**Hand-over note: walking plush puppy on a leash**

The customer is a toy brand that sells through gift and toy shops and has its goods made under contract. It wants a battery plush puppy that a child from three years up walks on a wired handset shaped like a retractable dog leash. One control makes it walk. The other makes it bark and wag its tail. The brand fears returns for grinding noises, broken legs and loose eyes.

**Volume:** 100,000 a year.

**Size and mass**
- At most 280 mm to the ear tips, 260 mm long and 170 mm wide, head forward.
- At most 550 g with cells.
- At least 600 mm of cord between hand and puppy.

**Play**
- Walks at 40 mm/s or more on a smooth floor, and stops on release.
- Wags at least twice a second, 15° or more each way.
- The head turns by hand at least 60° each way and stays put.
- The drive must sound quiet.
- The body feels soft, with no hard corners under the coat.

**Supply:** 4.5 V from AA cells. The hatch opens only with a tool, and its fastener stays with it.

**Abuse**
- 90 N pull on cord, eyes and nose.
- 0.34 N m twist on the neck, and a 45 N push on the head.
- 60 N sideways on a paw, or any way on the tail's root.
- A child will hold a leg or the tail while it runs. Nothing may break or overheat.

**Standards and surroundings:** EN 71-1 and EN 62115. Dry rooms, wiped clean.

**Our side:** we mould plastics and sew soft toys. Assembly is by hand, with no shimming or adjusting on the line.

**Design reasoning**

## What the legs must push

At an estimated 468 g the puppy weighs 4.6 N. The worst walking case is all four soles scrubbing at a friction of 0.5, which is 2.3 N at 75 mm below the hips. With a 14.5 mm drive arm and a 3 mm crank throw, the crankshaft needs 2.28 × 75 ÷ 14.5 × 3 = 35 mN m.

The throw gives asin(3/14.5) = 12° each way and about 30 mm of stride. At 90 rpm, two strides a turn make 90 mm/s without slip. That leaves room for slip above the 40 mm/s asked.

## One motor or two, and other layout choices

| Choice | Taken | Alternative | Why it loses |
|---|---|---|---|
| Two actions | One reversible motor; its direction selects legs or tail | A motor for each | A second 25 × 20 × 15 mm can and its own reduction, for actions that never run together |
| Rear legs | Links from the front crank | A second crankshaft | It needs a gear train across the 101 mm between hips |
| First reduction | Round belt | Spur pair | Teeth would mesh at motor speed, 5,400 rpm, the noisiest place |
| Overload clutch | On the second axle, slipping at 9 mN m | On the crankshaft | It must hold 60 mN m there, about seven times the spring force at the same radius |
| Cells | In the belly, between the legs | Under the back | About 70 g would sit some 45 mm higher, under a head that is already heavy, and the hatch would break the coat |

## From 5,400 rpm to a walk

A 6 mm pulley drives a 15 mm one. Pairs of 10:30, 10:30 and 12:32 teeth follow, so the total is 2.5 × 3 × 3 × 2.67 = 60:1. The motor's 1 mN m gives 60 mN m before losses and about 35 after them, which matches the need.

The clutch has 12 even-flanked teeth under a spring. Its torque is 1.55 N × 3.6 mm × 1.55 (flank and friction), about 9 mN m. That reaches the crankshaft as about 60 mN m, 1.7 times the walking load. The motor should still bring 12 mN m to the clutch at 3.3 V, so a held leg slips the clutch instead of stalling the motor. This is an estimate to be tested.

The selector gear turns a ramp plate that slides 1.3 mm along the axle. Turning forward, its ramps catch the leg pinion. In reverse they ride off and push the plate into the tail pinion.

## Four paws from one crankshaft

Two eccentrics stand 180° apart. Each front leg rides on one and slides on a steel rod 14.5 mm lower, so its paw swings and lifts through 6 mm. A link takes the same motion to a post below the rear hip, so diagonal legs move together. The rear paws don't lift; their soles are curved about the hip and roll.

The leg bars are 6 mm thick and pass through 7 mm slots in the torso's floor. Under a sideways load the bar leans on the slot's edge. 60 N acting 49 mm below it, on a section modulus of 59 mm³, gives 50 MPa. Acetal yields at about 65 MPa.

At mid stroke the clutch lets 60 mN m ÷ 3 mm = 20 N into a link, which should buckle at about 150 N. At the ends of the stroke the crank is at dead centre and the clutch can't relieve a link. A fore-and-aft tug of 150 × 14.5 ÷ 75 = 29 N on a rear paw then reaches its buckling load, and a child can pull that hard. That misses the brief: each link must still carry the clutch's 20 N but give unharmed under such a tug, forward or back. Its spring has to be worked out and tried: how far it must give before the leg's bar meets the end of its slot, and where it finds room beside the gearbox. The model doesn't have it yet and shows the stiff links calculated here.

A front paw pulls straight on its eccentric, 8 mm beyond the crankshaft's bearing. At dead centre a 37 N tug gives 37 × 75 ÷ 14.5 × 8 ÷ 4.5 mm³ = 340 MPa, where C45 yields. The front legs need a give of their own, or a thicker shaft.

## A tail that gives way

An 18-tooth pinion drives a 24-tooth crown wheel on a lengthwise shaft, 30:1 from the motor, so it wags three times a second. A pin with 5 mm throw works 14.5 mm below the tail's pivot: asin(5/14.5) = 20° each way. The wagging tail needs an estimated 10 mN m, or 10 ÷ 9.5 × 5 = 5.3 mN m on the shaft as the pin passes nearest the pivot. The clutch passes up to 9 × 3 × 24/18 = 36.

The hard staff ends 19 mm above the pivot, and a soft hollow core carries the plush from there. 60 N on the staff's tip, 16.5 mm from its thick root, on 29 mm³, gives 34 MPa in ABS, which yields at about 40. Pushed sideways at the end of its swing, the staff loads the crank pin, then 13.6 mm from the pivot, with 60 × 19 ÷ 13.6 = 84 N. The gearbox's walls stop the staff only 1° further on, so crank, pin and shaft must bear this push. On the pin's 2.65 mm³, 2.6 mm out, it gives 82 MPa. That is past acetal's yield, so the pin isn't moulded on: it is 3 mm steel wire, pressed into the crank. The shaft is loaded 8 mm beyond its bearing. At 2 mm, like the axles, it would bend, at 84 × 8 ÷ 0.785 mm³ = 856 MPa where C45 yields at about 340; at 3 mm it sees 84 × 8 ÷ 2.65 mm³ = 254 MPa. Its 4.5 mm seat in the acetal crank is pressed with at most 84 × 5.25 × 6 ÷ (3 × 4.5²) + 84 ÷ (3 × 4.5) = 50 MPa, and the pin's seat with slightly less. The same 84 N bends the staff's flanks beside the pin's slot, 2.9 mm thick. That isn't worked out yet; if they yield, the staff must be wider there, and so must its room in the gearbox, whose walls it would otherwise hit.

## A head that stays where it is put

A hollow post is trapped in the gearbox and carries the skull. A squeezed O-ring gives about 0.14 N m of friction, and a lug stops the turn at 75° each way. At 0.34 N m the lug sees about 0.34 ÷ 0.010 = 34 N.

A disc on the post sits in a tube on the torso's roof. With 45 N at the skull's top, 94 mm above the disc, the post bends at 45 × 94 ÷ 190 mm³ = 22 MPa. The foot, 21 mm below the disc, takes 45 × 94 ÷ 21 = 201 N.

## Soft outside, hard inside

Loose fibre would settle on the torso's upright walls, so 6 mm foam lies on the flanks, level with the screw lugs, and 8 mm on the chest. Fibre rounds out the rest. Each leg's sleeve hides a pleat under its upper seam, which gives up to 17 mm of slack for the stride.

The eyes and nose have posts melted over washers. A staked head shears at π × 4 × 1 mm × 25 MPa = 310 N. The eyes' 18 mm washers also pinch the cloth with a ridge. The collar is one closed ring and can't pass the head.

## Pieces, materials and tools

At 100,000 a year every plastic piece earns a mould.

| Pieces | Material | Process | What it asks of the shape |
|---|---|---|---|
| Torso, door, skull, leg shells, neck post, tail staff, handset, buttons, eyes, nose | ABS | Injection moulding | 1.5 mm shell walls, about 1° draft, cored bosses |
| Gearbox halves | PA6 | Injection moulding | Swells when damp, so the rear rod floats 1 mm each way |
| Gears, pulleys, clutch, eccentrics, tail crank, links, leg couplers, washers | Acetal | Injection moulding | Hubs that run on the gearbox's walls are gated at the rim |
| Collar, tongue, tail core | TPE | Injection moulding | Soft enough to strip off undercuts |
| Eye lenses | Acrylic | Injection moulding | Parting follows the dome |
| Skins, ears, soles | Fabric | Stretched over lasts, trimmed | Open at one seam or more |
| Belly, throat, pads, label | Fabric, foam, PET | Die cutting | Flat outlines |
| Axles, rods, tail shaft and its crank pin, crankshaft | Steel C45 | Cut and chamfered wire, sawn square bar | Knurls under the pressed pieces |
| Contacts, springs | Spring steel | Stamping, coiling | Dimples reach the plus caps |
| Boards | FR4 | Etched and placed | Plugs for every lead |

Bought parts: a 130 motor, belt, 28 mm speaker, switches, plugs and sockets, screws, the door's insert and retaining washer, O-ring, cells, fibre, and the cord with its moulded stops.

## Wires and cord

The three-core cord is 730 mm long, of which about 700 mm hangs free. The stop at each end bears on the inside of its housing and is bought to hold 90 N. The speaker's leads pass between two ribs on the gearbox, away from the left link. The motor's and speaker's leads are long enough to be plugged in with the torso open.

## Closing it by hand

1. Load one gearbox half, close it, then add rods, eccentrics, links and leg couplers.
2. Fit contacts, board and cord to the lower torso, plug in, set the drive in and close.
3. Glue the belly cloth on, then screw on the leg shells, right ones first, while the driver can pass the bare left bars.
4. Add pads, tail core, filling and skins, and sew.
5. Put on collar and throat, close the skull round the post, and sew the head.
6. Fit the cells, and close the handset on the cord.

Dowels, nesting bosses and lead-ins place the mouldings without adjustment. In the puppy only the cells and the power switch can be reached later; a repair means opening a seam.

## Verdict against the brief

| Target | Verdict |
|---|---|
| 280 × 260 × 170 mm | Met: about 250 × 230 × 152 mm, with legs at full stride |
| 550 g | Met by estimate, 468 g; to be weighed |
| 600 mm cord | Met, about 700 mm |
| 40 mm/s, stops on release | To be tested; about 60 mm/s expected with slip; letting go cuts the motor, which has no brake |
| Wag, 2 a second and 15° | Met by ratio, 3 a second and 20° |
| Head 60° each way, stays | 75° met; friction to be tested |
| 4.5 V, AA, hatch | Met: three cells, captive M2.5 screw |
| Neck 0.34 N m, head 45 N | Post holds by calculation; joint to be tested |
| Paw and tail 60 N | Bar, staff's upper end, crank pin and tail shaft hold by calculation, 50, 34, 82 and 254 MPa; the staff's slot is still to be calculated; the screwed, snapped and pressed joints to be tested |
| 90 N pulls | Stakes hold, 310 N; the cord's stops, bought for just 90 N, need pull tests on samples; cloth to be tested, the nose first, as its washer is only 11 mm |
| Held leg or tail | Not met yet: a 29 N tug can buckle a rear leg's link, and 37 N on a front paw can bend the crankshaft; clutch, a resettable motor fuse and a 20 s run limit to be tested |
| Quiet, soft | To be tested |
| EN 71-1, EN 62115 | To be tested |
| Dry rooms, wiped clean | To be tested with a damp cloth on coat and handset |

Still open: a lifted leg shell passes less than 0.5 mm under the sleeve's pleat, which is two layers of cloth. Before release the shells must be made shorter, or a thickness tolerance that keeps this gap agreed with the cloth's maker.

Trade-offs I accept:
- The rear paws slide on part of each stride, so speed depends on the floor.
- The two buttons are only 2 mm apart, and a thumb may catch both.

design.py (build123d, millimetres) builds the pieces and their assembly, and ends with product, the parts list, where each made piece names the folder of its shop programs. Its other words: bodies: what moves as one, the first standing still; joins: how the copies of a body hold; joints: a tree, each at 0 in the pose drawn; holds_by: the pair that keeps a setting, or hand, or load; loops: pins that close a linkage; couples: gears, screws, belts and cables; followers: pushed along until they touch; cables: drawn only; order: each copy with the way it comes from, and how far; show: about six seconds of the product at work; along: threaded on before the wire is fixed; beside: lies by the product; pushed: stays until it is moved on; slings: cloth or cord fast to two bodies; in_place: wound, tied or threaded where it sits; yearly: how many are made in a year; spec: the ratings, loads, sizes and flows of such a product; drives: what moves each axis; balances: it walks, flies, swims or balances. Part 1 of 4:

FILE: design.py
"""Walking plush puppy with a wired leash handset. It faces -x, and its left side is -y."""

import bisect
import functools
import itertools
import math

from build123d import *


# ---------------------------------------------------------------- axes
FRONT_X, REAR_X, HIP_Z = -48, 53, 75  # the rods that guide the front legs and carry the rear ones
LEG_Y = 31
THROW, LEVER = 3, 14.5  # eccentric, and the arm it works on: 12 degrees each way
CRANK_Z = HIP_Z + LEVER
CRANK_ANGLE = 40
LINK_LENGTH, LINK_SLANT = 101, 16  # the link's rear post lies square to it at mid swing
LEG = 75  # from the hip to the sole
FRONT_KNEE, FRONT_SPLAY, REAR_SPLAY = 12.3, 7, -7  # the legs spread a little fore and aft
TAIL_X, TAIL_THROW = 58, 5  # 20 degrees each way
TAIL_Z = CRANK_Z + LEVER
NECK_X, NECK_Z, NECK_LEAN = -55, 116, 3  # middle of the collar; the neck leans forward
HEAD_TURN, HEAD_RANGE = 69, 75
LEFT, RIGHT = -1, 1

# ---------------------------------------------------------------- plush
# Each stuffed shape is a blend of lumps (centre, half sizes, fullness) and rolls (two ends, two radii), measured over the pile.
CLOTH = 1.5  # backing with its pile pressed flat
BELLY_Z = 50  # the seam between body and legs, which the pile hides
TRUNK = ((-2, 0, 77), (78, 46, 40), 3.2)
CHEST = ((-53, 0, 76), (35, 37, 38), 2.6)
RUMP = ((50, 0, 81), (29, 39, 37), 3.3)
SHOULDER = ((-46, 27, 70), (28, 25, 38), 2.3)
HAUNCH = ((54, 29, 68), (25, 24, 40), 2.2)
NECK_MOUND = (33.5, -12, 18, 3.5)  # radius, height of its middle over the collar, half height, fullness
TAIL_MOUND = ((TAIL_X - 4, 0, 107), (23, 20, 14), 3.5)
PAW = ((-2, 0, 13), (24.5, 21, 18), 2.4)  # from the middle of the sole
FRONT_SHANK = ((6, 0, 25), (3, 0, 66), 22, 25)
REAR_SHANK = ((6, 0, 21), (3, 0, 66), 19.5, 21)
SOLE_TOP = 6
TUCK, TUCK_GAP, TUCK_FOOT, TUCK_MOUTH = 9, 0.2, BELLY_Z - 4.7, 8.5  # a pleat under each leg's seam gives up to 17 of slack for the stride, and keeps clear of the bar
TAIL = ((-1, 0, 46.5), (17.5, 15.5, 41), 3)  # from the tail's pivot
TAIL_ROOT = ((-2, 0, 17), (18, 15.5, 15), 2.5)
TAIL_SEAM = 121
# The head is measured from the middle of the collar: x forward, z along the neck.
CRANIUM = ((3, 0, 62), (45, 57, 48), 2.4)
CHEEKS = ((7, 0, 40), (41, 61, 33), 2.4)
MUZZLE = ((42, 0, 55), (25, 25, 22), 2.1)
CHIN = ((37, 0, 35), (24, 27, 22), 2.2)
NECK_R, NECK_HEM = 31.5, 2
HEAD_SEAM, MUZZLE_SEAM = 0, 48  # under the pile
EYE_AT, EYE_YAW, EYE_PITCH, EYE_ROLL = (40.5, 26.5, 76.5), 24, 14, 25
NOSE_AT, NOSE_PITCH = (62.5, 0, 66.5), 22
MOUTH_AT, MOUTH_CORNER = (61, 0, 44), (56, 20, 42.5)
EAR_AT, EAR_LEAN, EAR_TURN = (0, 41.5, 92.5), 41, 24  # middle of the ear's root
EAR_WEB = ((-1, 4, -1), (20, 31), 4.5)  # x across toward the crown, y out to the tip, z forward
EAR_FOLD = ((17, -8, 1), (12, 26, 0.5), 11, 10.5)
EAR_HEM = ((-27, -12, 2), (-9, 32, 2), 5, 5.5)
EAR_TIP = ((-4, 36.5, 2), (5, 35.5, 1), 6.5, 7.5)
NECK_HOLE, TAIL_HOLE, CORD_HOLE = 30, (10, 25), 7  # in the body's skin; the last stretches over the cord's plug
POST_HOLE = 5.5  # for the posts of eyes and nose
FIBRE = CLOTH + 0.02  # the filling lies against the cloth
# Loose fibre would settle on the torso's upright walls, so foam pads lie there; those on the flanks stand level with the screws' lugs
FLANK_PAD, FLANK_PAD_AT, FLANK_PAD_T = (132, 38), (3, 76.5), 6
CHEST_PAD, CHEST_PAD_Z, CHEST_PAD_T, PAD_R = (46, 44), 80, 8, 10
WAIST = (-25, 36)  # between shoulders and haunches the skin lies straight on the pads

# ---------------------------------------------------------------- face and collar
EYE_OUTLINE = [(0, 15), (9, 11), (13.5, 0), (12, -9.5), (0, -14)]  # one side
EYE_DOME, EYE_HEIGHT, LENS_T = 28, 6.6, 1.2
EYE_LID, LID_RISE, EYE_CORNER = 3.4, 0.8, -6
NOSE_OUTLINE = [(0, 5.5), (6.5, 4.2), (9.3, 0), (6, -4.5), (0, -6.5)]  # one side
NOSE_HEIGHT, NOSTRIL_D, NOSTRIL_AT = 8, 3.6, (3.8, -1)
POST_D, POST_BORE, WASHER_D, WASHER_T, STAKE_D, STAKE_T = 4, 1.7, 11, 2, 6.4, 1  # a staked head bears 300 N
POST_L = CLOTH + WASHER_T + STAKE_T
EYE_WASHER_D, EYE_RING, BITE = 18, (6.6, 7.8), 0.5  # a ridge on the washer pinches the cloth against a ring in the eye's back
TONGUE_W, TONGUE_T, TONGUE_DROP, TONGUE_ROOT = 16, 2.4, 12, (20, 4.5)  # the root has wings, and a depth
TONGUE_FURROW = (0.9, 0.3)  # wide, deep
COLLAR_R, COLLAR_W, COLLAR_T, COLLAR_TILT, COLLAR_TURN = 32.5, 9, 1.6, 5, 25
STUD_D, STUD_H, STUDS, STUD_FROM = 3.4, 0.9, 20, 31
PLATE_L, PLATE_W, PLATE_OUT, PLATE_RIM = 28, 14, 1.2, (1.2, 0.3)  # the rim is wide and high

# ---------------------------------------------------------------- mouldings
WALL, DRAFT = 1.5, 1
PLAY = 0.25  # between moulded faces that run on each other
RUN = 0.2  # on the diameter of a moulded bearing
GRIP = 0.04  # over the knurl of a 2 mm axle, or of a 3 mm rod, shaft or pin; twice that on the square crankshaft
SMALL_SCREW, LARGE_SCREW = 2.2, 2.6
SCREW_SEAT, LUG_D = 2, 5.6  # plastic under a small screw's head, and round it
PILOT = 0.8  # of the screw
DOWEL_D, DOWEL_L, DOWEL_PLAY, NEST = 2, 2.5, 0.15, 1  # pins, and screw bosses that nest so deep, locate the halves of a housing

# ---------------------------------------------------------------- drive, with its stacks given in y
MODULE, SHIFT, BACKLASH = 0.5, 0.25, 0.1
PINION_TEETH, WHEEL_TEETH, LEG_PINION_TEETH, CRANK_TEETH, TAIL_PINION_TEETH, CROWN_TEETH = 10, 30, 12, 32, 18, 24
MOTOR_PULLEY_D, PULLEY_D, BELT_D, BELT_SPAN, BELT_Y, PULLEY_W = 6, 15, 1.2, 22, 16.6, 3.6  # a belt of 75 is stretched 4% to 78
CRANK_AT = (FRONT_X, CRANK_Z)
SELECTOR_AT = (FRONT_X + MODULE * (LEG_PINION_TEETH + CRANK_TEETH) / 2, CRANK_Z)
CLUTCH_AT = (SELECTOR_AT[0], CRANK_Z - MODULE * (PINION_TEETH + WHEEL_TEETH) / 2)
PULLEY_AT = (CLUTCH_AT[0] + MODULE * (PINION_TEETH + WHEEL_TEETH) / 2, CLUTCH_AT[1])
MOTOR_AT = (PULLEY_AT[0] + BELT_SPAN, PULLEY_AT[1])
MOTOR_Y = 10  # front of the can
AXLE_D, AXLE_L, AXLE_HOLE, PIN_CHAMFER = 2, 44, 2.1, 0.3
AXLE_FEET = {CLUTCH_AT: 14, PULLEY_AT: 12}  # bosses in the left half reach in so far, and hold these axles upright while it is closed
AXLE_FUNNELS = {SELECTOR_AT: (16, 6), CLUTCH_AT: (18.7, 3.6), PULLEY_AT: (18.7, 3.6)}  # in the right half: where each begins, and its mouth
AXLE_KNURLS, END_KNURL = ((-6.5, -3), (11.5, 14)), (0.5, 4.5)  # straight knurls under the pressed gears; the tail shaft's count from each end, and the crank pin's from its front end only, as the staff slides on the rest
ROD_D, ROD_L, ROD_KNURL = 3, 76, (-24.5, -20.2)
ROD_FLOAT = 1  # each way: the front rod locates the drive, and the rear one lies in slots, which take 0.45 of tolerance and 0.5 of the nylon's swelling
SQUARE, CRANKSHAFT_L = 3, 66
CRANK_WHEEL_Y, LEG_PINION_Y, SELECTOR_Y, TAIL_PINION_Y = (-18.9, -15.9), (-19, -15.6), (-12.4, -9.8), (-7, -4.6)
CLUTCH_PINION_Y, CLUTCH_WHEEL_Y, PULLEY_PINION_Y = (-13.6, -9.3), (8, 10.5), (7.6, 11.2)
RAMP_H, RAMP_R, RAMP_ARC, RAMPS, SLEEVE_D, SHUTTLE = 1.3, (2.05, 3.7), 50, 3, 3.8, 1.3  # the ramps catch by 1.1, and by 0.7 with all end play taken up
RAMP_PLATE_Y, PRONG_Y, LEG_RATCHET_Y = (-13.2, -12.3), -9.7, -14.6  # the prongs' low flanks reach through the selector's web, which turns them at any end play
CLUTCH_R, CLUTCH_H, CLUTCH_TEETH = (2.6, 4.6), 0.6, 12
# The spring gives 1.55 N as the teeth ride over: the clutch slips at 9 mN m, which is 0.06 N m on the crankshaft. The motor brings 16 at 4.5 V, and 12 at 3.3 V.
SPRING_D, SPRING_WIRE, SPRING_COILS, SPRING_FREE, SPRING_Y = 5, 0.35, 5, 13, (-0.5, 8)
CROWN_R, CROWN_HUB = (5.7, 6.8), 17.25  # the hub runs against its wall, which keeps the teeth in mesh
TAIL_SHAFT_X, TAIL_SHAFT_D, TAIL_END_PLAY = (-30.5, 55), 3, 0.5  # the boom swells by 0.35 between crown wheel and crank
JOURNAL_D, CAM_D, RING_W = 6, 12, 2
COUPLER_T, RING_T, TONGUE_BAR, BAR_T, BAR_GROOVE = 4, 5, 13, 6, (1.6, 1.9)
LINK_Y, LINK_W, LINK_POST_D = (25.1, 27.7), 8, 4
LINK_RIB, LINK_RIB_SPAN = (2.2, 2.4), (14, 90)  # wide, high; it buckles at 150 N, and the clutch lets 20 through at mid stroke
TAIL_PIN_D, TRUNNION_D, STAFF_T, STAFF_W, STAFF_L = 3, 3.5, 4.4, 9, 19
CRANK_PIN_X = (51, 61)  # a steel pin, pressed in until its front end is flush with the crank
CORE_SPAN, CORE_WALL, CORE_TIP = (12, 50), 1.8, (5.4, 6)  # from the pivot: the soft core, which folds under a hand
BARB, BARB_AT = 0.5, 15  # on each edge of the staff

# ---------------------------------------------------------------- gearbox, by its inside outlines in x and z
GEAR_ROOM, GEAR_DEPTH = [(-58, 70.5), (6, 70.5), (6, 92.5), (-20, 92.5), (-20, 99), (-58, 99)], 20
BOOM_ROOM, BOOM_DEPTH = [(7.5, 86.5), (48.5, 86.5), (48.5, 92.5), (7.5, 92.5)], 4
TAIL_ROOM, TAIL_DEPTH = [(50, 70.5), (62, 70.5), (62, 108), (50, 108)], 11.6  # its side walls stop the staff 1 degree past its swing
GEARBOX_LUGS = {(-62.4, 95): (1, 0), (-40, 103.4): (0, -1), (-12, 96.9): (0, -1), (14, 82.1): (0, 1), (38, 96.9): (0, -1)}  # each with the way to its wall; two flank the neck
GEARBOX_DOWELS = {(-62.4, 76): (1, 0), (42, 82.1): (0, 1)}
CRANK_BOSS_Y = GEAR_DEPTH + 3
NECK_D, NECK_FOOT, NECK_FOOT_Z, NECK_FLANGE, FLANGE_T, NECK_RING = 14, 18, (-14.8, -12.8), 22, 2.4, (14, 2)
SQUEEZE = 0.2  # of the greased O-ring: the head turns at about 0.14 N m
STEADY_D, STEADY_Z = 25.2, NECK_Z + 9
LEAD_GUIDE, LEAD_Y = (-20, 83), GEAR_DEPTH + 2.5  # two ribs on the left half pinch the speaker's leads, clear of the link

TORSO_X, TORSO_HALF, TORSO_R, FLOOR_Z, ROOF_Z = (-72, 73), 37, (13, 8), BELLY_Z + CLOTH, 112.5
EAVES_Z, EAVES_R, ROOF_INSET = 96, (20, 15), (5, 6, 16)  # corner radii front and rear; insets front, rear and side
TORSO_LUGS = [(x, side * (TORSO_HALF + 3)) for x in (-30, 34) for side in (LEFT, RIGHT)]
TORSO_SEAT = HIP_Z - 2.5
TORSO_TABS = [(x, side) for x in (-8, 22) for side in (LEFT, RIGHT)]  # inside the lower shell's rim; they lead the upper one home
LEG_SLOTS, LEG_SLOT_W = ((-65, -36), (42, 69)), BAR_T + 1
CELL_D, CELL_L, CELL_PITCH = 14.3, 50.3, 15  # IEC R6
BAY_X, BAY_L, BAY_HALF, BAY_H, CELL_Z = 6, 56.3, 23, 14.8, FLOOR_Z + 7.4
CONTACT_T, CONTACT_W, CONTACT_H = 0.5, 12.4, 13
DIMPLE_D, DIMPLE_H = 3, 0.6  # it reaches the shortest plus cap, or centres a spring
WIRE_HOLE_Y = CONTACT_H / 2 - 1.8
CELL_SPRING_D, CELL_SPRING_WIRE, CELL_SPRING_COILS, CELL_SPRING_FREE = 5.4, 0.5, 3, 8
CELL_SPRING_L = BAY_L - 2 * CONTACT_T - DIMPLE_H - CELL_L
DOOR_L, DOOR_HALF, DOOR_SCREW_X, DOOR_TAB_Y, DOOR_TAB = 59.4, 24.6, 41, 11, (3, 7)
DOOR_POCKET, DOOR_SCREW_L, RETAINER = 4.5, 10, (5, 0.5)  # the screw backs out as far as its washer travels in the pocket, and stays in the door
INSERT_D, INSERT_L = 3.5, 4
DOOR_FRONT = BAY_X - DOOR_L / 2
DOOR_OPENING = (DOOR_L + 5.4, 2 * DOOR_HALF + 4, BAY_X - 2.3)  # in the belly's cloth: long, wide, and its middle
BOARD_X, BOARD_HALF, BOARD_Z, BOARD_T = (-68, -27), 27.5, 58.5, 1.6
BOARD_SCREWS = [(-63, -18), (-32, 14), (-63, 18), (-32, -14)]
SWITCH_AT = (-38, 0)
SOCKETS = {"battery": (-43, 24.3, 2), "cord": (-33, 24.3, 3), "motor": (-43, -24.3, 2), "speaker": (-33, -24.3, 2)}  # JST PH: x, y, ways
SPEAKER_X, GRILLE_D, GRILLE_PITCH = 14, 3.2, 4.6
SPEAKER_Z = ROOF_Z - WALL - 1
CORD_D, CORD_X, CORE_D, WIRE_D = 3, -20, 0.8, 1  # the cord enters the right flank between the shells
# Both ends of the cord have a stop moulded on, whose flange bears on the inside of the housing: 60 mm2 of bond or more, for a pull of 90 N.
STOP_D, STOP_FLANGE, STOP_NECK, STOP_SLEEVE, STOP_L = 8, 2, 5, (6.6, 12), 6.5
CORD_RUN = [(-31, 79, 46), (-22, 69, 64), (CORD_X, 59, 73.5)]  # to the right flank

# ---------------------------------------------------------------- legs and skull
LEG_CORE, LEG_CORE_HALF, LEG_SCREW_Z = [(-18, 3.8), (-20, 13), (-11, 20), (-11, 39), (11.5, 39), (13, 2.7)], 10, 27  # a lifted leg's shells pass under its sleeve's pleat
PAW_TOP, LEG_DOWEL = 32, (-8, 10)  # above its filling a sleeve is free to fold
BAR_START, BAR_END = 11, LEG - LEG_CORE[3][1] + 2  # from the knee
LEG_SCREW_SEAT = COUPLER_T / 2 + 2.2
SKULL_R, SKULL_HALF, SKULL_Z, SKULL_FLOOR_T = 38, 50, (16, 52, 63), 1.8  # z: floor, and the straight piece
SKULL_BASE_D = 44  # the land that the throat panel is glued to
RING_H = (1 - SQUEEZE) * NECK_RING[1]
NECK_TOP = SKULL_Z[0] + SKULL_FLOOR_T + RING_H + FLANGE_T
STOP_R, STOP_T = 9.3, 2  # tip of the skull's ribs, which meet the post's lug
STOP_ANGLE = 90 - HEAD_RANGE - math.degrees(math.atan(STOP_T / 2 / STOP_R))
SKULL_SCREWS = [(-26, 37), (26, 37), (0, 92)]

# ---------------------------------------------------------------- handset: x toward the grip, y up, z out of the label
DRUM = [(9, 72), (-4, 69.5), (-17.5, 62.3), (-29.5, 51), (-36.5, 37), (-37.5, 23), (-32.5, 10.5), (-22, 1.5), (-8, -2.5), (8, -2), (22, 3), (32, 9.5), (36, 19), (34.3, 29), (29.5, 42), (25.5, 54), (24, 63.5), (19, 70.2)]
DRUM_HALF = 12
DRUM_EDGE = [(0, 0), (3, 0.1), (6, 0.35), (8.5, 1.1), (10.4, 2.5), (11.6, 4.3), (12, 6)]  # height, inset
DRUM_ROOM = [(-1, 1.5), (2.5, 1.58), (5.8, 1.85), (7.9, 2.5), (9.4, 3.6), (10.2, 4.8), (10.5, 6)]
GRIP_ROWS = [((12, 70), (18, 56), 8.5), ((23, 71), (25.5, 62.5), 8.5), ((33.5, 69.3), (32.3, 64), 7), ((44.5, 63.5), (41, 59.6), 6.5), ((51, 57), (46.5, 53.2), 6.5), ((56.5, 49.5), (50, 45), 6.5),
             ((60.5, 42.5), (55.7, 40), 6.5), ((64, 35), (58.7, 33), 6.5), ((66.5, 23), (61, 23.7), 6.5), ((62, 11), (58, 15), 6.5), ((52.5, 5.5), (50.7, 10.8), 6.5), ((42, 5.5), (42.3, 11.3), 7),
             ((33, 5.8), (36.5, 15), 8.5), ((20, 4.5), (30, 22), 8.5)]  # outer point, inner point, half thickness
GRIP_RIM = [(0.6, 5), (0.8, 9.3), (1.3, 10.7), (2.4, 11.4), (3.6, 11.2), (4.4, 10.4)]  # inset, height: the bead along the drum's side of the opening
GRIP_RIM_ENDS = ((32, 9.5), (19, 70.2))
LABEL_INSET, LABEL_T = 6.8, 0.2
BUTTON_D, BUTTON_AT, BUTTON_Z, BUTTON_OUT, BUTTON_SEAT = 7, (11.3, 72), 4.5, 5.5, 4.2
BOSS_AT, BOSS_ANGLE, BOSS_D, BOSS_L = (-33, 45), 158, 6.6, 6
EYELET_AT, EYELET_D, EYELET_T = (9.3, -6.2), (5.2, 2.4), 2.4
HANDSET_SCREWS, BOW_SCREW, BOW_DOWELS = [(-14, 52), (-18, 13), (24, 16)], (53.2, 47.3), [(33, 66.6), (60, 13)]  # from the back
KEY_BOARD, CORD_GRIP, STOP_SEAT, KEY_PLAY = (19, 18), 14, 2.6, 0.4  # a button can lift off its switch, so no tolerance holds it pressed
COIL_AT, COIL_R = (3, 31), 19.5
CORD_HANK = [(-47, 50, 0), (-53, 48.5, -2), (-54.5, 42, -5), (-48, 28, -11), (-34, 18, -15), (-15, 12.5, -16),
             *((COIL_AT[0] + COIL_R * math.sin(k * math.pi / 3), COIL_AT[1] - COIL_R * math.cos(k * math.pi / 3), -16 - 2 * k / 3) for k in range(13)),
             (22, 12, -23), (42, 21, -19), (47.5, 38, -22), (48.5, 57, -22), (53.5, 62.5, -27),
             (57, 52, -31), (54, 33, -28), (51, 16, -24), (50, 5, -29), (51, 14, -35), (56, 24, -34), (58, 31, -27), (51, 34, -17), (43, 31, -22), (45, 24, -34), (52, 17, -40), (69, 14, -35), (82, 18, -30), (93, 24, -26)]

SIDE = Location(Plane.XZ)  # z toward the puppy's left
NECK = Pos(NECK_X, 0, NECK_Z) * Rot(0, -NECK_LEAN, 0)
HEAD = NECK * Rot(0, 0, 180 + HEAD_TURN)
COLLAR = NECK * Rot(0, -COLLAR_TILT, 0) * Rot(0, 0, 180 - COLLAR_TURN)
HANDSET = Pos(-140.2, 71, EYELET_D[0] / 2 - EYELET_AT[1]) * Rot(0, 0, -6) * SIDE
CORD_ENTRY = Pos(CORD_X, TORSO_HALF - WALL, HIP_Z) * Rot(-90, 0, 0)  # on the wall's inside, with z outward
UP = (Align.CENTER, Align.CENTER, Align.MIN)
DOWN = (Align.CENTER, Align.CENTER, Align.MAX)

# ---------------------------------------------------------------- bought parts
DC_MOTOR_D, DC_MOTOR_FLATS, DC_MOTOR_BODY, DC_MOTOR_CAP, DC_MOTOR_TABS = 20.1, 15.1, 25, 5, 3  # frame 130
DC_MOTOR_SHAFT_L, DC_MOTOR_BOSS, DC_MOTOR_BOSS_H, DC_MOTOR_TAB_X = 9, 6.1, 1.6, 6.6
SPEAKER_D, SPEAKER_H, SPEAKER_RIM, SPEAKER_RIM_H, SPEAKER_TRAY, SPEAKER_FLOOR, SPEAKER_CUP, SPEAKER_VENT = 28, 5, 2, 0.6, 2.6, 22, 13.5, 2.2
SLIDE_SWITCH, SLIDE_LEVER, SLIDE_TRAVEL, SLIDE_SWITCH_PINS = (8.5, 3.7, 3.5), (2, 1.5, 5), 2, (-2.5, 0, 2.5)
TACT_SWITCH_W, TACT_SWITCH_H, TACT_SWITCH_HB, TACT_SWITCH_BUTTON, TACT_SWITCH_SPAN, TACT_SWITCH_PY, TACT_TRAVEL = 6, 5, 3.5, 3.5, 9, 4.5, 0.25
SOCKET_H, PLUG_H = 6, 8  # JST PH, over the board


# ---------------------------------------------------------------- the walking linkage
def polar(radius, angle):
    return radius * math.cos(math.radians(angle)), radius * math.sin(math.radians(angle))


def eccentric_at(side):
    """Middle of that side's eccentric, in x and z."""
    dx, dz = polar(side * THROW, CRANK_ANGLE)
    return FRONT_X + dx, CRANK_Z + dz


def rear_post_at(side):
    """Where the link's rear ring stands: LINK_LENGTH from the eccentric and LEVER from the hip."""
    x, z = eccentric_at(side)
    gap = math.hypot(x - REAR_X, z - HIP_Z)
    opening = math.acos((gap**2 + LEVER**2 - LINK_LENGTH**2) / (2 * gap * LEVER))
    dx, dz = polar(LEVER, math.degrees(math.atan2(z - HIP_Z, x - REAR_X) + opening))
    return REAR_X + dx, HIP_Z + dz


def hip(front, side):
    """A leg's place: the middle of its bearing, with z up along the leg."""
    if front:
        x, z = eccentric_at(side)
        return Pos(x, side * LEG_Y, z) * Rot(0, math.degrees(math.atan2(x - FRONT_X, z - HIP_Z)), 0)
    x, z = rear_post_at(side)
    return Pos(REAR_X, side * LEG_Y, HIP_Z) * Rot(0, math.degrees(math.atan2(REAR_X - x, HIP_Z - z)) - LINK_SLANT, 0)


def shin(front):
    """From a leg's bearing to the top of its straight part."""
    return Pos(0, 0, -FRONT_KNEE) * Rot(0, FRONT_SPLAY, 0) if front else Rot(0, REAR_SPLAY, 0)


def foot(front, side):
    return hip(front, side) * shin(front) * Pos(0, 0, -LEG)


def eye(side):
    """An eye's seat in the head, with z outward and y toward its lid. side is the sign of the head's y."""
    x, y, z = EYE_AT
    return Pos(x, side * y, z) * Rot(0, 0, side * EYE_YAW) * Rot(0, -EYE_PITCH, 0) * Location(Plane.YZ) * Rot(0, 0, side * EYE_ROLL)


NOSE = Pos(NOSE_AT) * Rot(0, -NOSE_PITCH, 0) * Location(Plane.YZ)
MOUTH = Pos(MOUTH_AT) * Location(Plane.YZ)


def ear(side):
    x, y, z = EAR_AT
    return Pos(x, side * y, z) * Location(Plane.YZ) * Rot(0, 0, -side * EAR_LEAN) * Rot(0, side * EAR_TURN, 0)


# ---------------------------------------------------------------- stuffed shapes
# A shape is a function that gives a point's distance from its face, negative inside; it is lofted through sections.
def lump(at, half, n):
    """n: 2 an ellipsoid, 3 full, 6 nearly a box."""

    def distance(p):
        q = [abs(v - c) / h + 1e-9 for v, c, h in zip(p, at, half)]
        r = sum(v**n for v in q) ** (1 / n)
        return (r - 1) / math.hypot(*((v / r) ** (n - 1) / h for v, h in zip(q, half)))

    return distance


def column(radius, middle, half, n):
    """A lump that is round about z."""
    side = lump((0, 0, middle), (radius, radius, half), n)
    return lambda p: side((math.hypot(p[0], p[1]), 0, p[2]))


def pad(at, half, radius):
    """A flat oval across z, with a round edge."""
    oval = lump(at, (*half, 100), 2)
    return lambda p: math.hypot(max(oval((p[0], p[1], at[2])), 0), p[2] - at[2]) - radius


def roll(a, b, radius_a, radius_b):
    way = [v - u for u, v in zip(a, b)]

    def distance(p):
        t = min(max(sum((v - u) * w for v, u, w in zip(p, a, way)) / sum(w * w for w in way), 0), 1)
        return math.dist(p, [u + t * w for u, w in zip(a, way)]) - radius_a - t * (radius_b - radius_a)

    return distance


def blend(width, *shapes):
    """The shapes joined, with the creases between them rounded over that width."""
    join = lambda a, b: min(a, b) - max(width - abs(a - b), 0) ** 3 / (6 * width**2)
    return lambda p: functools.reduce(join, (shape(p) for shape in shapes))


def dent(width, shape, *hollows):
    around = blend(width, lambda p: -shape(p), *hollows)
    return lambda p: -around(p)


def placed(where, shape):
    frame = Plane(where)
    (x, y, z), axes = tuple(frame.origin), [tuple(v) for v in (frame.x_dir, frame.y_dir, frame.z_dir)]
    return lambda p: shape([(p[0] - x) * a + (p[1] - y) * b + (p[2] - z) * c for a, b, c in axes])


def both_sides(shape):
    return lambda p: shape((p[0], abs(p[1]), p[2]))


def seat(half_x, half_y):
    """The flat that an eye or the nose pulls into the plush."""
    return lambda p: math.hypot(max(math.hypot(max(abs(p[0]) - half_x + half_y, 0), p[1]) - half_y, 0), min(p[2] - 5, 0)) - 5


def reach(shape, start, way, depth):
    """The point at that depth under the face, on the way out from start."""
    at = lambda s: [u + s * w for u, w in zip(start, way)]

    def height(s):
        p = at(s)
        here = shape(p)
        if not depth or here < -3 * depth - 2:
            return here + depth
        slope = math.hypot(*((shape([v + 0.01 * (i == k) for i, v in enumerate(p)]) - here) / 0.01 for k in range(3)))
        return here / max(slope, 0.7) + depth

    near, far, low, high = 0, 0, 0, height(0)
    while high < 0:
        near, low, far = far, high, far + min(max(-0.8 * high, 0.5), 8)
        high = height(far)
    for _ in range(5):
        low = max(low, near - far)
        s = near + (far - near) * low / (low - high) if low < 0 else near
        here = height(s)
        near, low, far, high = (s, here, far, high) if here < 0 else (near, low, s, here)
    return at(s)


def sections(shape, base, size, depth, spread=(0, 0), rise=(0, 0, 0), count=(48, 16)):
    """Rings of points from the plane base to the tip, evenly spaced along each meridian. Rays find them, which start from an oval
    of half sizes spread: level ones along rise, then a fan in the proportions of size. count: points in a ring, and rings."""
    around, rings = count
    level = math.hypot(*rise) / (math.hypot(*rise) + 1.6 * size[2])
    steps = [0.12, 0.45, *range(1, rings - 1), rings - 1.45, rings - 1.12]  # closer at the ends, where a loft would swing

    def point(turn, t):
        out, up = polar(1, 89 * max(t - level, 0) / (1 - level))
        c, s = polar(out, turn)
        start = base.from_local_coords(Vector(rise) * min(t / level if level else 0, 1) + Vector(spread[0] * c, spread[1] * s))
        way = (base.x_dir * size[0] * c + base.y_dir * size[1] * s + base.z_dir * size[2] * up).normalized()
        return reach(shape, tuple(start), tuple(way), depth)

    def meridian(turn):
        rough = [point(turn, k / (rings - 1)) for k in range(rings)]
        run = [0, *itertools.accumulate(map(math.dist, rough, rough[1:]))]
        spots = [(bisect.bisect(run, s := run[-1] * k / (rings - 1)) - 1, s) for k in steps]
        return [rough[0], *(point(turn, (i + (s - run[i]) / (run[i + 1] - run[i])) / (rings - 1)) for i, s in spots), rough[-1]]

    *rest, last = [[Vector(p) for p in ring] for ring in zip(*(meridian(360 * k / around) for k in range(around)))]
    middle = sum(last, Vector()) / around
    tip = Plane(middle, z_dir=(last[0] - middle).cross(last[around // 4] - middle))
    return [*rest, [p.project_to_plane(tip) for p in last]]


def hoop(ring):
    return Wire([Edge.make_spline(ring, periodic=True, parameters=list(range(len(ring) + 1)))])


def stuffed(form, depth=0.0):
    """The solid of a form, or of what lies that deep under its face."""
    return Solid.make_loft([hoop(ring) for ring in sections(depth=depth, **form)])


def plush(form):
    """The cloth over a form, open at its base."""
    faces, rims = [], []
    for solid in (stuffed(form), stuffed(form, CLOTH)):
        base = min(solid.faces(), key=lambda f: form["base"].to_local_coords(f.center()).Z)
        faces += [f for f in solid.faces() if not f.is_same(base)]
        rims.append(base.outer_wire())
    return Solid(Shell([*faces, Face(rims[0], rims[1:])])).fix()


def paw():
    rocker = lambda p: LEG - math.hypot(p[0], p[2] - LEG)  # the sole rolls about the hip
    return dent(3, lump(*PAW), rocker)


def leg(front, side):
    shank = roll(*(FRONT_SHANK if front else REAR_SHANK))
    return placed(foot(front, side), blend(7, paw(), shank))


def collar_groove(p):
    """Where the collar draws the neck in."""
    out = math.hypot(p[0], p[1]) - COLLAR_R - 3
    return math.hypot(min(out, 0), min(p[2] + COLLAR_W / 2 - 2 - max(out, 0) ** 2 / 20, 0)) - 2.7


def body():
    trunk = blend(10, lump(*TRUNK), lump(*CHEST), lump(*RUMP), both_sides(lump(*SHOULDER)), both_sides(lump(*HAUNCH)))
    legs = [leg(front, side) for front in (True, False) for side in (LEFT, RIGHT)]
    return dent(4, blend(8, trunk, placed(NECK, column(*NECK_MOUND)), lump(*TAIL_MOUND), *legs), placed(COLLAR, collar_groove))


def head():
    face = blend(12, lump(*CRANIUM), lump(*CHEEKS), blend(6, lump(*MUZZLE), lump(*CHIN)))
    x, y, z = MOUTH_CORNER
    mouth = blend(3, placed(MOUTH, seat(9, 1.6)), both_sides(roll(tuple(Vector(MOUTH_AT) + (3, 0, 0)), (x + 3, y, z), 3, 3)))
    return dent(3, blend(6, face, column(NECK_R, 12, 20, 6)), both_sides(placed(eye(1), seat(13.5, 13.5))), placed(NOSE, seat(8, 5)), mouth)


def ear_shape(side):
    shape = blend(6, pad(*EAR_WEB), roll(*EAR_FOLD), roll(*EAR_HEM), roll(*EAR_TIP))
    return lambda p: shape((-side * p[0], p[1], p[2]))


def body_form():
    return dict(shape=body(), base=Plane((2, 0, BELLY_Z)), size=(34, 48, 40), spread=(52, 14), rise=(0, 0, 33), count=(96, 36))


def door_keepout(p):
    """The belly's opening for the door, well rounded, which the legs' seams go round."""
    length, width, middle = DOOR_OPENING
    x, y = abs(p[0] - middle) - length / 2 + 16, abs(p[1]) - width / 2 + 16
    return math.hypot(max(x, 0), max(y, 0)) + min(max(x, y), 0) - 22.3


def sleeve_form(front, side):
    """Below the seam the sleeve leaves the body's outline and becomes the leg."""
    place, own, whole = foot(front, side), leg(front, side), body()
    axis = Axis(place)
    top, ankle = axis.intersect(Plane.XY.offset(TUCK_FOOT)), (place * Pos(-2, 0, 16)).position
    hem = dent(3, lambda p: whole((p[0], p[1], BELLY_Z)), lambda p: 0.5 + 2.5 * side * p[1] / (LEG_Y + 20) - own(p))
    hem = dent(9, hem, door_keepout)

    def shape(p):
        t = min(max((BELLY_Z - p[2]) / 16, 0), 1)
        share = t * t * (3 - 2 * t)
        return share * own(p) + (1 - share) * hem(p)

    base = Plane(top, x_dir=(1, 0, 0), z_dir=(0, 0, -1))
    return dict(shape=shape, base=base, size=(24, 21, 16), rise=tuple(base.to_local_coords(ankle)), count=(64, 20))


def sole_form():
    return dict(shape=paw(), base=Plane((-3, 0, SOLE_TOP), x_dir=(1, 0, 0), z_dir=(0, 0, -1)), size=(6, 5, 5), spread=(11, 9), count=(32, 8))


def tail_form():
    shape = placed(Pos(TAIL_X, 0, TAIL_Z), blend(8, lump(*TAIL), lump(*TAIL_ROOT)))
    return dict(shape=shape, base=Plane((TAIL_X, 0, TAIL_SEAM)), size=(17, 15, 17), rise=(0, 0, 52), count=(32, 22))


def face_form():
    base = Plane((HEAD_SEAM, 0, MOUTH_AT[2]), x_dir=(0, 1, 0), z_dir=(1, 0, 0))
    return dict(shape=head(), base=base, size=(50, 52, 62), spread=(8, 8), count=(96, 42))


def nape_form():
    base = Plane((HEAD_SEAM, 0, MOUTH_AT[2]), x_dir=(0, 1, 0), z_dir=(-1, 0, 0))
    return dict(shape=head(), base=base, size=(50, 52, 44), spread=(8, 8), count=(96, 20))


def ear_form(side, front):
    base = Plane((0, 8, 0), x_dir=(1, 0, 0), z_dir=(0, 0, 1 if front else -1))
    return dict(shape=ear_shape(side), base=base, size=(5, 6, 8), spread=(15, 25), count=(72, 18))


# ---------------------------------------------------------------- skins and filling
def prism(face, low, high, plane=Plane.XY):
    return Solid.extrude(plane.offset(low) * face, plane.z_dir * (high - low))


def disc(d, at=(0, 0)):
    return Pos(at) * Face(Wire.make_circle(d / 2))


def oblong(length, width, at=(0, 0), radius=0):
    face = Pos(at) * Face.make_rect(length, width)
    return face.fillet_2d(radius, face.vertices()) if radius else face


def closed_curve(points):
    return Wire([Edge.make_spline([Vector(p) for p in points], periodic=True)])


def back_openings():
    return [prism(face, ROOF_Z - 8, NECK_Z + 20) for face in (disc(NECK_HOLE, steady_at()), oblong(*TAIL_HOLE, (TAIL_X, 0), 3))]


def cord_hole(d=CORD_HOLE):
    return CORD_ENTRY * prism(disc(d), 0, 30)


def make_body_skin():
    with BuildPart() as skin:
        add(plush(body_form()))
        add([*back_openings(), cord_hole()], mode=Mode.SUBTRACT)
    return skin.part


def belly_outline():
    form = {**body_form(), "count": (96, 2)}
    return Face(closed_curve(sections(depth=CLOTH, **form)[0]))


def belly_openings():
    slots = [oblong(x1 - x0, LEG_SLOT_W + 1, ((x0 + x1) / 2, side * LEG_Y), 2.5) for x0, x1 in LEG_SLOTS for side in (LEFT, RIGHT)]
    door = oblong(*DOOR_OPENING[:2], (DOOR_OPENING[2], 0), 2)
    return [*slots, (door + oblong(26, 15, (DOOR_SCREW_X - 2, 0), 3) + oblong(24, 14, (SWITCH_AT[0] + 4, 0), 3)).face()]


def make_belly():
    with BuildPart() as belly:
        with BuildSketch():
            add(Pos(0, 0, -BELLY_Z) * belly_outline())
            add(belly_openings(), mode=Mode.SUBTRACT)
        extrude(amount=CLOTH, dir=(0, 0, 1))
    return belly.part


def sole_seam(front, side):
    return Plane(foot(front, side)).offset(SOLE_TOP)


def pleat(form):
    """Rings along a sleeve's pleat, from its foot up to the seam: those of the pile's side, and those of the backing."""
    middle, low, half = form["base"].origin, BELLY_Z - CLOTH - TUCK_GAP, CLOTH + TUCK_GAP / 2
    rays = []
    for outer, inner in zip(*(sections(depth=depth, **{**form, "count": (form["count"][0], 2)})[0] for depth in (0, CLOTH))):
        out, wall, inside = (outer - middle).normalized(), (outer - middle).length, (inner - middle).length
        seam, under = (math.dist(reach(form["shape"], (middle.X, middle.Y, BELLY_Z), tuple(out), depth)[:2], tuple(middle)[:2]) for depth in (0, CLOTH))
        rays.append((out, wall, inside, seam, under, max(min(wall, seam) - TUCK - CLOTH, TUCK_MOUTH)))
    rim = [out * mouth for out, *_, mouth in rays]
    pile, backing = [], []
    for (out, wall, inside, seam, under, mouth), before, after in zip(rays, rim[-1:] + rim, rim[1:] + rim):
        deep = half / max(out.cross((after - before).normalized()).length, 0.5)  # the fold is as thick as the cloth, square to its rim
        fold, lip = mouth + deep - 0.1, (wall + seam) / 2
        bed = lip - seam + under
        turn = [(mouth + deep * (1 - math.sin(a)), BELLY_Z - half - half * math.cos(a)) for a in map(math.radians, range(0, 181, 30))]
        rows = ([(wall, TUCK_FOOT), (lip, low - 1.6), (lip - 0.25, low - 0.4), (bed, low), (fold, low), (fold, low + TUCK_GAP), (under, low + TUCK_GAP), (seam - 0.3, BELLY_Z - 1.15), (seam, BELLY_Z)],
                [(inside, TUCK_FOOT), (bed, low - CLOTH - 0.3), (bed - 0.1, low - CLOTH - 0.1), (bed - 0.3, low - CLOTH), *turn, (under - 0.2, BELLY_Z)])
        for rings, row in zip((pile, backing), rows):
            rings.append([Vector(middle.X, middle.Y, z) + out * r for r, z in row])
    return [[list(ring) for ring in zip(*rings)] for rings in (pile, backing)]


def sleeve_faces(form, depth, rings):
    """The faces of a sleeve's form at that depth, and on from its base through those rings."""
    solid = stuffed(form, depth)
    base = solid.faces().sort_by(Axis.Z)[-1]
    strips = [Face.make_surface_from_curves(hoop(a).edge(), hoop(b).edge()) for a, b in zip(rings, rings[1:])]
    return [*(face for face in solid.faces() if not face.is_same(base)), *strips]


def sleeve(front, side):
    form = sleeve_form(front, side)
    pile, backing = pleat(form)
    with BuildPart() as cloth:
        add(Solid(Shell([*sleeve_faces(form, 0, pile), *sleeve_faces(form, CLOTH, [*backing, pile[-1]])])).fix())
        split(bisect_by=sole_seam(front, side), keep=Keep.TOP)
    return cloth.part


def make_front_left_sleeve():
    return sleeve(True, LEFT)


def make_front_right_sleeve():
    return sleeve(True, RIGHT)


def make_rear_left_sleeve():
    return sleeve(False, LEFT)


def make_rear_right_sleeve():
    return sleeve(False, RIGHT)


def make_sole():
    with BuildPart() as sole:
        add(plush(sole_form()))
    return sole.part


def make_tail_sleeve():
    with BuildPart() as cloth:
        add(plush(tail_form()))
    return cloth.part


def post_hole(where, d=POST_HOLE):
    """Punched along the head's x, through the cloth under that seat."""
    x, y, z = (where * Pos(0, 0, -CLOTH / 2)).position
    return prism(disc(d, (y, z)), HEAD_SEAM - 20, x + 10, Plane.YZ)


def mouth_slot(play=0.1):
    return prism(oblong(TONGUE_W + play, TONGUE_T + play, MOUTH_AT[1:]), HEAD_SEAM, MOUTH_AT[0] + 10, Plane.YZ)


@functools.cache
def face_cloth():
    return plush(face_form())


def make_face_skin():
    with BuildPart() as skin:
        add(face_cloth())
        split(bisect_by=Plane.YZ.offset(MUZZLE_SEAM), keep=Keep.BOTTOM)
        split(bisect_by=Plane.XY.offset(NECK_HEM), keep=Keep.TOP)
        add([post_hole(eye(side)) for side in (-1, 1)], mode=Mode.SUBTRACT)
    return skin.part


def make_muzzle():
    with BuildPart() as skin:
        add(face_cloth())
        split(bisect_by=Plane.YZ.offset(MUZZLE_SEAM), keep=Keep.TOP)
        add([post_hole(NOSE), mouth_slot()], mode=Mode.SUBTRACT)
    return skin.part


def make_nape_skin():
    with BuildPart() as skin:
        add(plush(nape_form()))
        split(bisect_by=Plane.XY.offset(NECK_HEM), keep=Keep.TOP)
    return skin.part


def make_throat():
    """It shuts the head from below: sewn to face and nape all round, and glued under the skull."""
    form = dict(shape=head(), base=Plane((0, 0, SKULL_Z[0] - CLOTH)), size=(40, 40, 60), count=(48, 2))
    with BuildPart() as panel:
        with BuildSketch():
            add(Face(closed_curve([(p.X, p.Y) for p in sections(depth=CLOTH, **form)[0]])))
            Circle(NECK_FLANGE / 2 + 0.5, mode=Mode.SUBTRACT)
        extrude(amount=CLOTH, dir=(0, 0, 1))
    return panel.part


def ear_root(side, front, depth=0.0):
    """What is cut off an ear's panel so that its edge follows the head, or lies that deep in it."""
    own, crown, way = ear_shape(side), placed(ear(side).inverse(), head()), 1 if front else -1
    line = []
    for x in range(-40, 41, 4):
        z = 0
        for _ in range(4):
            y = reach(crown, (x, -45, z), (0, 1, 0), depth)[1]
            z = (z + (reach(own, (x, y, 0), (0, 0, way), 0)[2] if own((x, y, 0)) < 0 else 0)) / 2
        line.append((x, y))
    rim = Wire([Edge.make_spline([Vector(p) for p in line]), *Wire.make_polygon([line[-1], (40, -60), (-40, -60), line[0]], close=False).edges()])
    return prism(Face(rim), -30, 30)


def ear_panel(side, front):
    with BuildPart() as panel:
        add(plush(ear_form(side, front)))
        add(ear_root(side, front), mode=Mode.SUBTRACT)
    return panel.part


def make_left_ear():
    return ear_panel(1, False)


def make_right_ear():
    return ear_panel(-1, False)


def make_left_ear_lining():
    return ear_panel(1, True)


def make_right_ear_lining():
    return ear_panel(-1, True)


def head_filling(form, *rooms):
    with BuildPart() as fibre:
        add(stuffed(form, FIBRE))
        split(bisect_by=Plane.XY.offset(SKULL_Z[0] + 0.4), keep=Keep.TOP)
        add([skull_body(0), *rooms], mode=Mode.SUBTRACT)
    return fibre.part


def make_face_filling():
    washers = [where * prism(disc(d + 1), -POST_L - 1.5, 3) for where, d in ((eye(-1), EYE_WASHER_D), (eye(1), EYE_WASHER_D), (NOSE, WASHER_D))]
    return head_filling(face_form(), *washers, MOUTH * prism(oblong(TONGUE_ROOT[0] + 1, 6), -TONGUE_ROOT[1] - 3, 5))


def make_nape_filling():
    return head_filling(nape_form())


def make_flank_pad():
    """x, y here are the puppy's x, z. Its windows pass the rods' seats, the lugs and the cord's strain relief."""
    (front_lug, _), (rear_lug, _) = TORSO_LUGS[::2]
    with BuildPart() as foam:
        with BuildSketch():
            add(oblong(*FLANK_PAD, FLANK_PAD_AT, PAD_R))
            add([oblong(ROD_D + 4 + 2 * ROD_FLOAT, ROD_D + 4, (x, HIP_Z), 3) for x in (FRONT_X, REAR_X)], mode=Mode.SUBTRACT)
            add([oblong(end - start + STOP_D + 0.5, 15, ((start + end) / 2, HIP_Z + 2), 2) for start, end in ((front_lug, CORD_X), (rear_lug, rear_lug))], mode=Mode.SUBTRACT)
        extrude(amount=FLANK_PAD_T)
    return foam.part


def make_chest_pad():
    with BuildPart() as foam:
        with BuildSketch():
            RectangleRounded(*CHEST_PAD, PAD_R)
        extrude(amount=CHEST_PAD_T)
    return foam.part


def make_body_filling():
    """It covers the back, and rounds out chest, shoulders and haunches over the pads, down to the belly."""
    flank_top = FLANK_PAD_AT[1] + FLANK_PAD[1] / 2
    rooms = [prism(oblong(FLANK_PAD[0], 2 * (TORSO_HALF + FLANK_PAD_T), (FLANK_PAD_AT[0], 0)), BELLY_Z, flank_top),
             prism(oblong(WAIST[1] - WAIST[0], 4 * TORSO_HALF, (sum(WAIST) / 2, 0)), BELLY_Z, flank_top),
             prism(oblong(2 * CHEST_PAD_T, CHEST_PAD[0], (TORSO_X[0], 0)), BELLY_Z, CHEST_PAD_Z + CHEST_PAD[1] / 2)]
    with BuildPart() as fibre:
        add(stuffed(body_form(), FIBRE))
        split(bisect_by=Plane.XY.offset(FLOOR_Z + 4), keep=Keep.TOP)
        add([upper_body(0), prism(torso_plan(0, 0, 0, 0, TORSO_R), BELLY_Z, HIP_Z), *back_openings(), prism(disc(SPEAKER_D - 4, (SPEAKER_X, 0)), ROOF_Z - 8, NECK_Z + 20)], mode=Mode.SUBTRACT)
        add(rooms, mode=Mode.SUBTRACT)
    return fibre.part


def make_tail_filling():
    with BuildPart() as fibre:
        add(stuffed(tail_form(), FIBRE))
        split(bisect_by=Plane.XY.offset(TAIL_SEAM + 6), keep=Keep.TOP)
        add(Pos(TAIL_X, 0, TAIL_Z) * tail_core_body(), mode=Mode.SUBTRACT)
    return fibre.part


def paw_filling(front):
    """Wadding round the leg's shells, from the sole to where the sleeve folds."""
    shape = blend(7, paw(), roll(*(FRONT_SHANK if front else REAR_SHANK)))
    form = dict(shape=shape, base=Plane((4, 0, PAW_TOP), x_dir=(1, 0, 0), z_dir=(0, 0, -1)), size=(24, 21, 16), rise=(-6, 0, PAW_TOP - 16), count=(40, 16))
    with BuildPart() as fibre:
        add(stuffed(form, FIBRE))
        split(bisect_by=Plane.XY.offset(SOLE_TOP), keep=Keep.TOP)
        add([SIDE * half for half in (leg_body(0), leg_body(0).mirror(Plane.XY))], mode=Mode.SUBTRACT)
    return fibre.part


def make_paw_filling():
    return paw_filling(True)


def make_hind_paw_filling():
    return paw_filling(False)


# ---------------------------------------------------------------- features of mouldings
def post(d, root, tip, at=(0, 0), draft=DRAFT):
    """A round of that diameter at its tip, which grows toward its root."""
    grow = abs(tip - root) * math.tan(math.radians(draft))
    return Solid.make_cone(d / 2 + grow, d / 2, abs(tip - root), Plane((*at, root), z_dir=(0, 0, tip - root)))


def rib(face, root, tip, draft=DRAFT / 2):
    """That outline at its root, narrowing toward its tip."""
    solid = prism(face, root, tip)
    return solid.draft(solid.faces().filter_by(Plane.XY, reverse=True), Plane((0, 0, root), z_dir=(0, 0, tip - root)), draft)


def flat_bar(outline, half):
    """A plate that is drafted both ways from its middle."""
    return [rib(outline.face(), 0, way * half, DRAFT) for way in (-1, 1)]


def turned(*profile):
    """A solid about z from points (r, z)."""
    return Solid.revolve(Face(Wire.make_polygon([(r, 0, z) for r, z in profile])), 360, Axis.Z)


def bore(d, low, high, at=(0, 0), lead=0.3):
    """A hole with a lead-in at both ends."""
    r = d / 2
    return Pos(at) * turned((0, low), (r + lead, low), (r, low + lead), (r, high - lead), (r + lead, high), (0, high))


def pilot(screw, mouth, bottom, at):
    r, lead_in, taper = PILOT * screw / 2, math.copysign(0.4, bottom - mouth), abs(bottom - mouth) * math.tan(math.radians(DRAFT / 2))
    return Pos(at) * turned((0, mouth), (screw / 2, mouth), (r + 0.02, mouth + lead_in), (r + 0.02 - taper, bottom), (0, bottom))


def well(seat_z, mouth, at):
    """The counterbore of a small screw."""
    return post(2 * SMALL_SCREW + 0.6, mouth, seat_z, at, DRAFT / 2)


def dowel(at):
    """A pin that stands through the joint at z = 0, toward -z."""
    r = DOWEL_D / 2
    return Pos(at) * turned((0, 0.5), (r, 0.5), (r, 0.4 - DOWEL_L), (r - 0.4, -DOWEL_L), (0, -DOWEL_L))


def dowel_hole(at, depth=DOWEL_L + 0.5):
    r = (DOWEL_D + DOWEL_PLAY) / 2
    return Pos(at) * turned((0, 0), (r + 0.3, 0), (r, 0.3), (r, depth), (0, depth))


def spigot(d, at):
    """The end of a screw's boss, which stands through the joint at z = 0, toward -z."""
    return Pos(at) * turned((0, 0), (d / 2, 0), (d / 2, 0.3 - NEST), (d / 2 - 0.3, -NEST), (0, -NEST))


def nest(d, at):
    r = (d + DOWEL_PLAY) / 2
    return Pos(at) * turned((0, 0), (r + 0.2, 0), (r, 0.2), (r, NEST), (0, NEST))


def tray(outline, depth, edge):
    """A drafted body on that outline, with its far edge rounded."""
    solid = rib(outline, 0, depth, DRAFT)
    return solid.fillet(edge, solid.faces().sort_by(Axis.Z)[-1].edges()) if edge else solid


def rounded_outline(points, radius, grow=0.0):
    face = Face(Wire.make_polygon(points))
    face = face.fillet_2d(radius, face.vertices())
    return Face(face.outer_wire().offset_2d(grow)) if grow else face


def symmetric(half, scale=1.0, z=0.0):
    right = Edge.make_spline([Vector(x * scale, y * scale, z) for x, y in half[::-1]], tangents=[(1, 0, 0), (-1, 0, 0)], scale=False)
    return Wire([right, right.mirror(Plane.YZ)])


# ---------------------------------------------------------------- face and collar
def eye_dome(depth):
    return Pos(0, 0, EYE_HEIGHT - EYE_DOME) * Rot(90, 0, 0) * Solid.make_sphere(EYE_DOME - depth)


def eye_opening(grow):
    """What the lid leaves open: it is thick above, and ends at the corners."""
    inside = Pos(0, -EYE_LID / 2) * Face(symmetric(EYE_OUTLINE, 1 - (EYE_LID / 2 - grow) / EYE_OUTLINE[0][1]))
    return (inside + oblong(40, 20, (0, EYE_CORNER - 10 + grow))).face()


def eye_rim(size):
    return Solid.make_loft([symmetric(EYE_OUTLINE, size), symmetric(EYE_OUTLINE, size - 0.03, EYE_HEIGHT + 2)])

def face_post(root, staked):
    """A hollow post. Its end is melted over the washer, to a head of the same volume."""
    r, hollow, seat_z = POST_D / 2, POST_BORE / 2, -CLOTH - WASHER_T
    if staked:
        end = [(r, seat_z), (STAKE_D / 2, seat_z), (STAKE_D / 2, -POST_L), (hollow, -POST_L)]
    else:
        tip = seat_z - STAKE_T * (STAKE_D**2 - POST_BORE**2) / (POST_D**2 - POST_BORE**2) - 0.1
        end = [(r, seat_z), (r - 0.03, tip + 0.3), (r - 0.3, tip), (hollow + 0.04, tip), (hollow, -POST_L)]
    return turned((0, root), (r + 0.15, root), (r, -CLOTH), *end, (hollow - 0.15, root - 1), (0, root - 1))


def make_eye(staked=True):
    """The lid and the backing of the lens, with the post behind them."""
    with BuildPart() as back:
        add(eye_rim(1.04) & eye_dome(-LID_RISE))
        add(prism(eye_opening(0), 0, 2 * EYE_HEIGHT) - eye_dome(LENS_T), mode=Mode.SUBTRACT)
        add(Solid.make_loft([symmetric(EYE_OUTLINE, 0.8, -1), symmetric(EYE_OUTLINE, 0.77, EYE_HEIGHT)]) & eye_dome(2 * LENS_T), mode=Mode.SUBTRACT)
        add(face_post(EYE_HEIGHT - 2, staked))
        inner, outer = EYE_RING
        add(turned((inner, 0), (outer, 0), (outer + 0.1, EYE_HEIGHT), (inner - 0.1, EYE_HEIGHT)) & eye_dome(1.5 * LENS_T))
    return back.part


def make_eye_lens():
    with BuildPart() as lens:
        add(prism(eye_opening(-0.12), 0, 2 * EYE_HEIGHT) & eye_dome(0))
        add(eye_rim(1.04), mode=Mode.INTERSECT)
        add(eye_dome(LENS_T - 0.03), mode=Mode.SUBTRACT)
    return lens.part


def nose_body(inset):
    rows = [(0, 1), (0.25, 0.98), (0.5, 0.9), (0.7, 0.78), (0.85, 0.62), (0.95, 0.44), (1, 0.25)]
    return Solid.make_loft([symmetric(NOSE_OUTLINE, size * (1 - inset / 8), up * (NOSE_HEIGHT - 1.3 * inset) - (0.5 if inset and not up else 0)) for up, size in rows])


def make_nose(staked=True):
    x, y = NOSTRIL_AT
    with BuildPart() as nose:
        add(nose_body(0))
        add([Pos(side * x, y, NOSE_HEIGHT - 3.1) * Rot(90, 0, 0) * Solid.make_sphere(NOSTRIL_D / 2 + 1.3) for side in (-1, 1)])
        add([Pos(side * x, y, NOSE_HEIGHT - 0.1) * Rot(90, 0, 0) * Solid.make_sphere(NOSTRIL_D / 2) for side in (-1, 1)], mode=Mode.SUBTRACT)
        add(nose_body(2.2), mode=Mode.SUBTRACT)
        add(face_post(NOSE_HEIGHT - 2.4, staked))
    return nose.part


def washer_body(d):
    r = (POST_D + RUN) / 2
    return turned((r + 0.4, 0), (d / 2, 0), (d / 2 - 0.2, -WASHER_T), (r, -WASHER_T), (r, -0.4))


def make_lock_washer():
    with BuildPart() as washer:
        add(washer_body(WASHER_D))
    return washer.part


def make_eye_washer():
    inner, outer = EYE_RING
    with BuildPart() as washer:
        add(washer_body(EYE_WASHER_D))
        add(turned((inner, 0), (outer, 0), (outer - 0.4, BITE), (inner + 0.4, BITE)))
    return washer.part


def make_tongue():
    """x across, y up, z out of the mouth. The wings of its root lie behind the cloth."""
    half, (wings, deep) = TONGUE_T / 2, TONGUE_ROOT
    with BuildPart() as tongue:
        with BuildSketch(Plane.ZY):
            with BuildLine():
                Line((-deep, half), (1, half))
                Spline((1, half), (4.8, -2), (7.5, -TONGUE_DROP - 1), tangents=((1, 0), (0.12, -1)))
                Line((7.5, -TONGUE_DROP - 1), (5.7, -TONGUE_DROP - 1))
                Spline((5.7, -TONGUE_DROP - 1), (2.7, -3.2), (0.6, -half), tangents=((-0.2, 1), (-1, 0)))
                Polyline((0.6, -half), (-deep, -half), (-deep, half))
            make_face()
        extrude(amount=TONGUE_W, both=True)
        with BuildSketch(Plane.XY.offset(-5)):
            with Locations((0, -TONGUE_DROP)):
                RectangleRounded(TONGUE_W, 2 * TONGUE_DROP, TONGUE_W / 2 - 1, align=(Align.CENTER, Align.MIN))
        extrude(amount=20, mode=Mode.INTERSECT)
        with Locations((0, 0, -deep)):
            Box(wings, TONGUE_T, 2, align=DOWN)
        wide, sunk = TONGUE_FURROW
        with BuildSketch(Plane.ZY):
            with BuildLine():
                Spline((0, half + 0.1), (4.8 - sunk, -2 - sunk / 2), (6.6, -7), tangents=((1, -0.1), (0.35, -1)))
                Polyline((6.6, -7), (9, -7), (9, 3), (0, 3), (0, half + 0.1))
            make_face()
        extrude(amount=wide / 2, both=True, mode=Mode.SUBTRACT)
    return tongue.part


def make_collar():
    """One closed ring with its plate at +x, so that nothing comes off it. It goes on before the head."""
    outer, (rim_w, rim_h) = COLLAR_R + COLLAR_T, PLATE_RIM
    ball, face = (STUD_D**2 / 4 + STUD_H**2) / (2 * STUD_H), outer + PLATE_OUT
    shield = lambda back, front: turned((back, 0), (back + 0.2, PLATE_W), (front - 0.2, PLATE_W), (front, 0), (front - 0.2, -PLATE_W), (back + 0.2, -PLATE_W))
    oval = lambda inset: prism(Face(Wire.make_ellipse(PLATE_L / 2 - inset, PLATE_W / 2 - inset)), 0, 2 * face, Plane.YZ)
    with BuildPart() as collar:
        add(turned((COLLAR_R, 0), (COLLAR_R + 0.1, COLLAR_W / 2), (outer - 0.4, COLLAR_W / 2), (outer, COLLAR_W / 2 - 0.6), (outer, 0.6 - COLLAR_W / 2), (outer - 0.4, -COLLAR_W / 2), (COLLAR_R + 0.1, -COLLAR_W / 2)))
        stud = Solid.make_sphere(ball, angle1=math.degrees(math.asin(1 - (STUD_H + 0.2) / ball)))
        with PolarLocations(outer + STUD_H - ball, STUDS, STUD_FROM, 360 - 2 * STUD_FROM, endpoint=True):
            add(Rot(0, 90, 0) * stud)
        add(Rot(0, 0, 180) * shield(outer - 0.7, face) & oval(0))
        add(Rot(0, 0, 180) * shield(face - rim_h, face + 1) & oval(rim_w), mode=Mode.SUBTRACT)
    return collar.part


# ---------------------------------------------------------------- gears: their z is the puppy's y
def across(at, y=0.0):
    return Pos(at[0], y, at[1]) * Rot(-90, 0, 0)
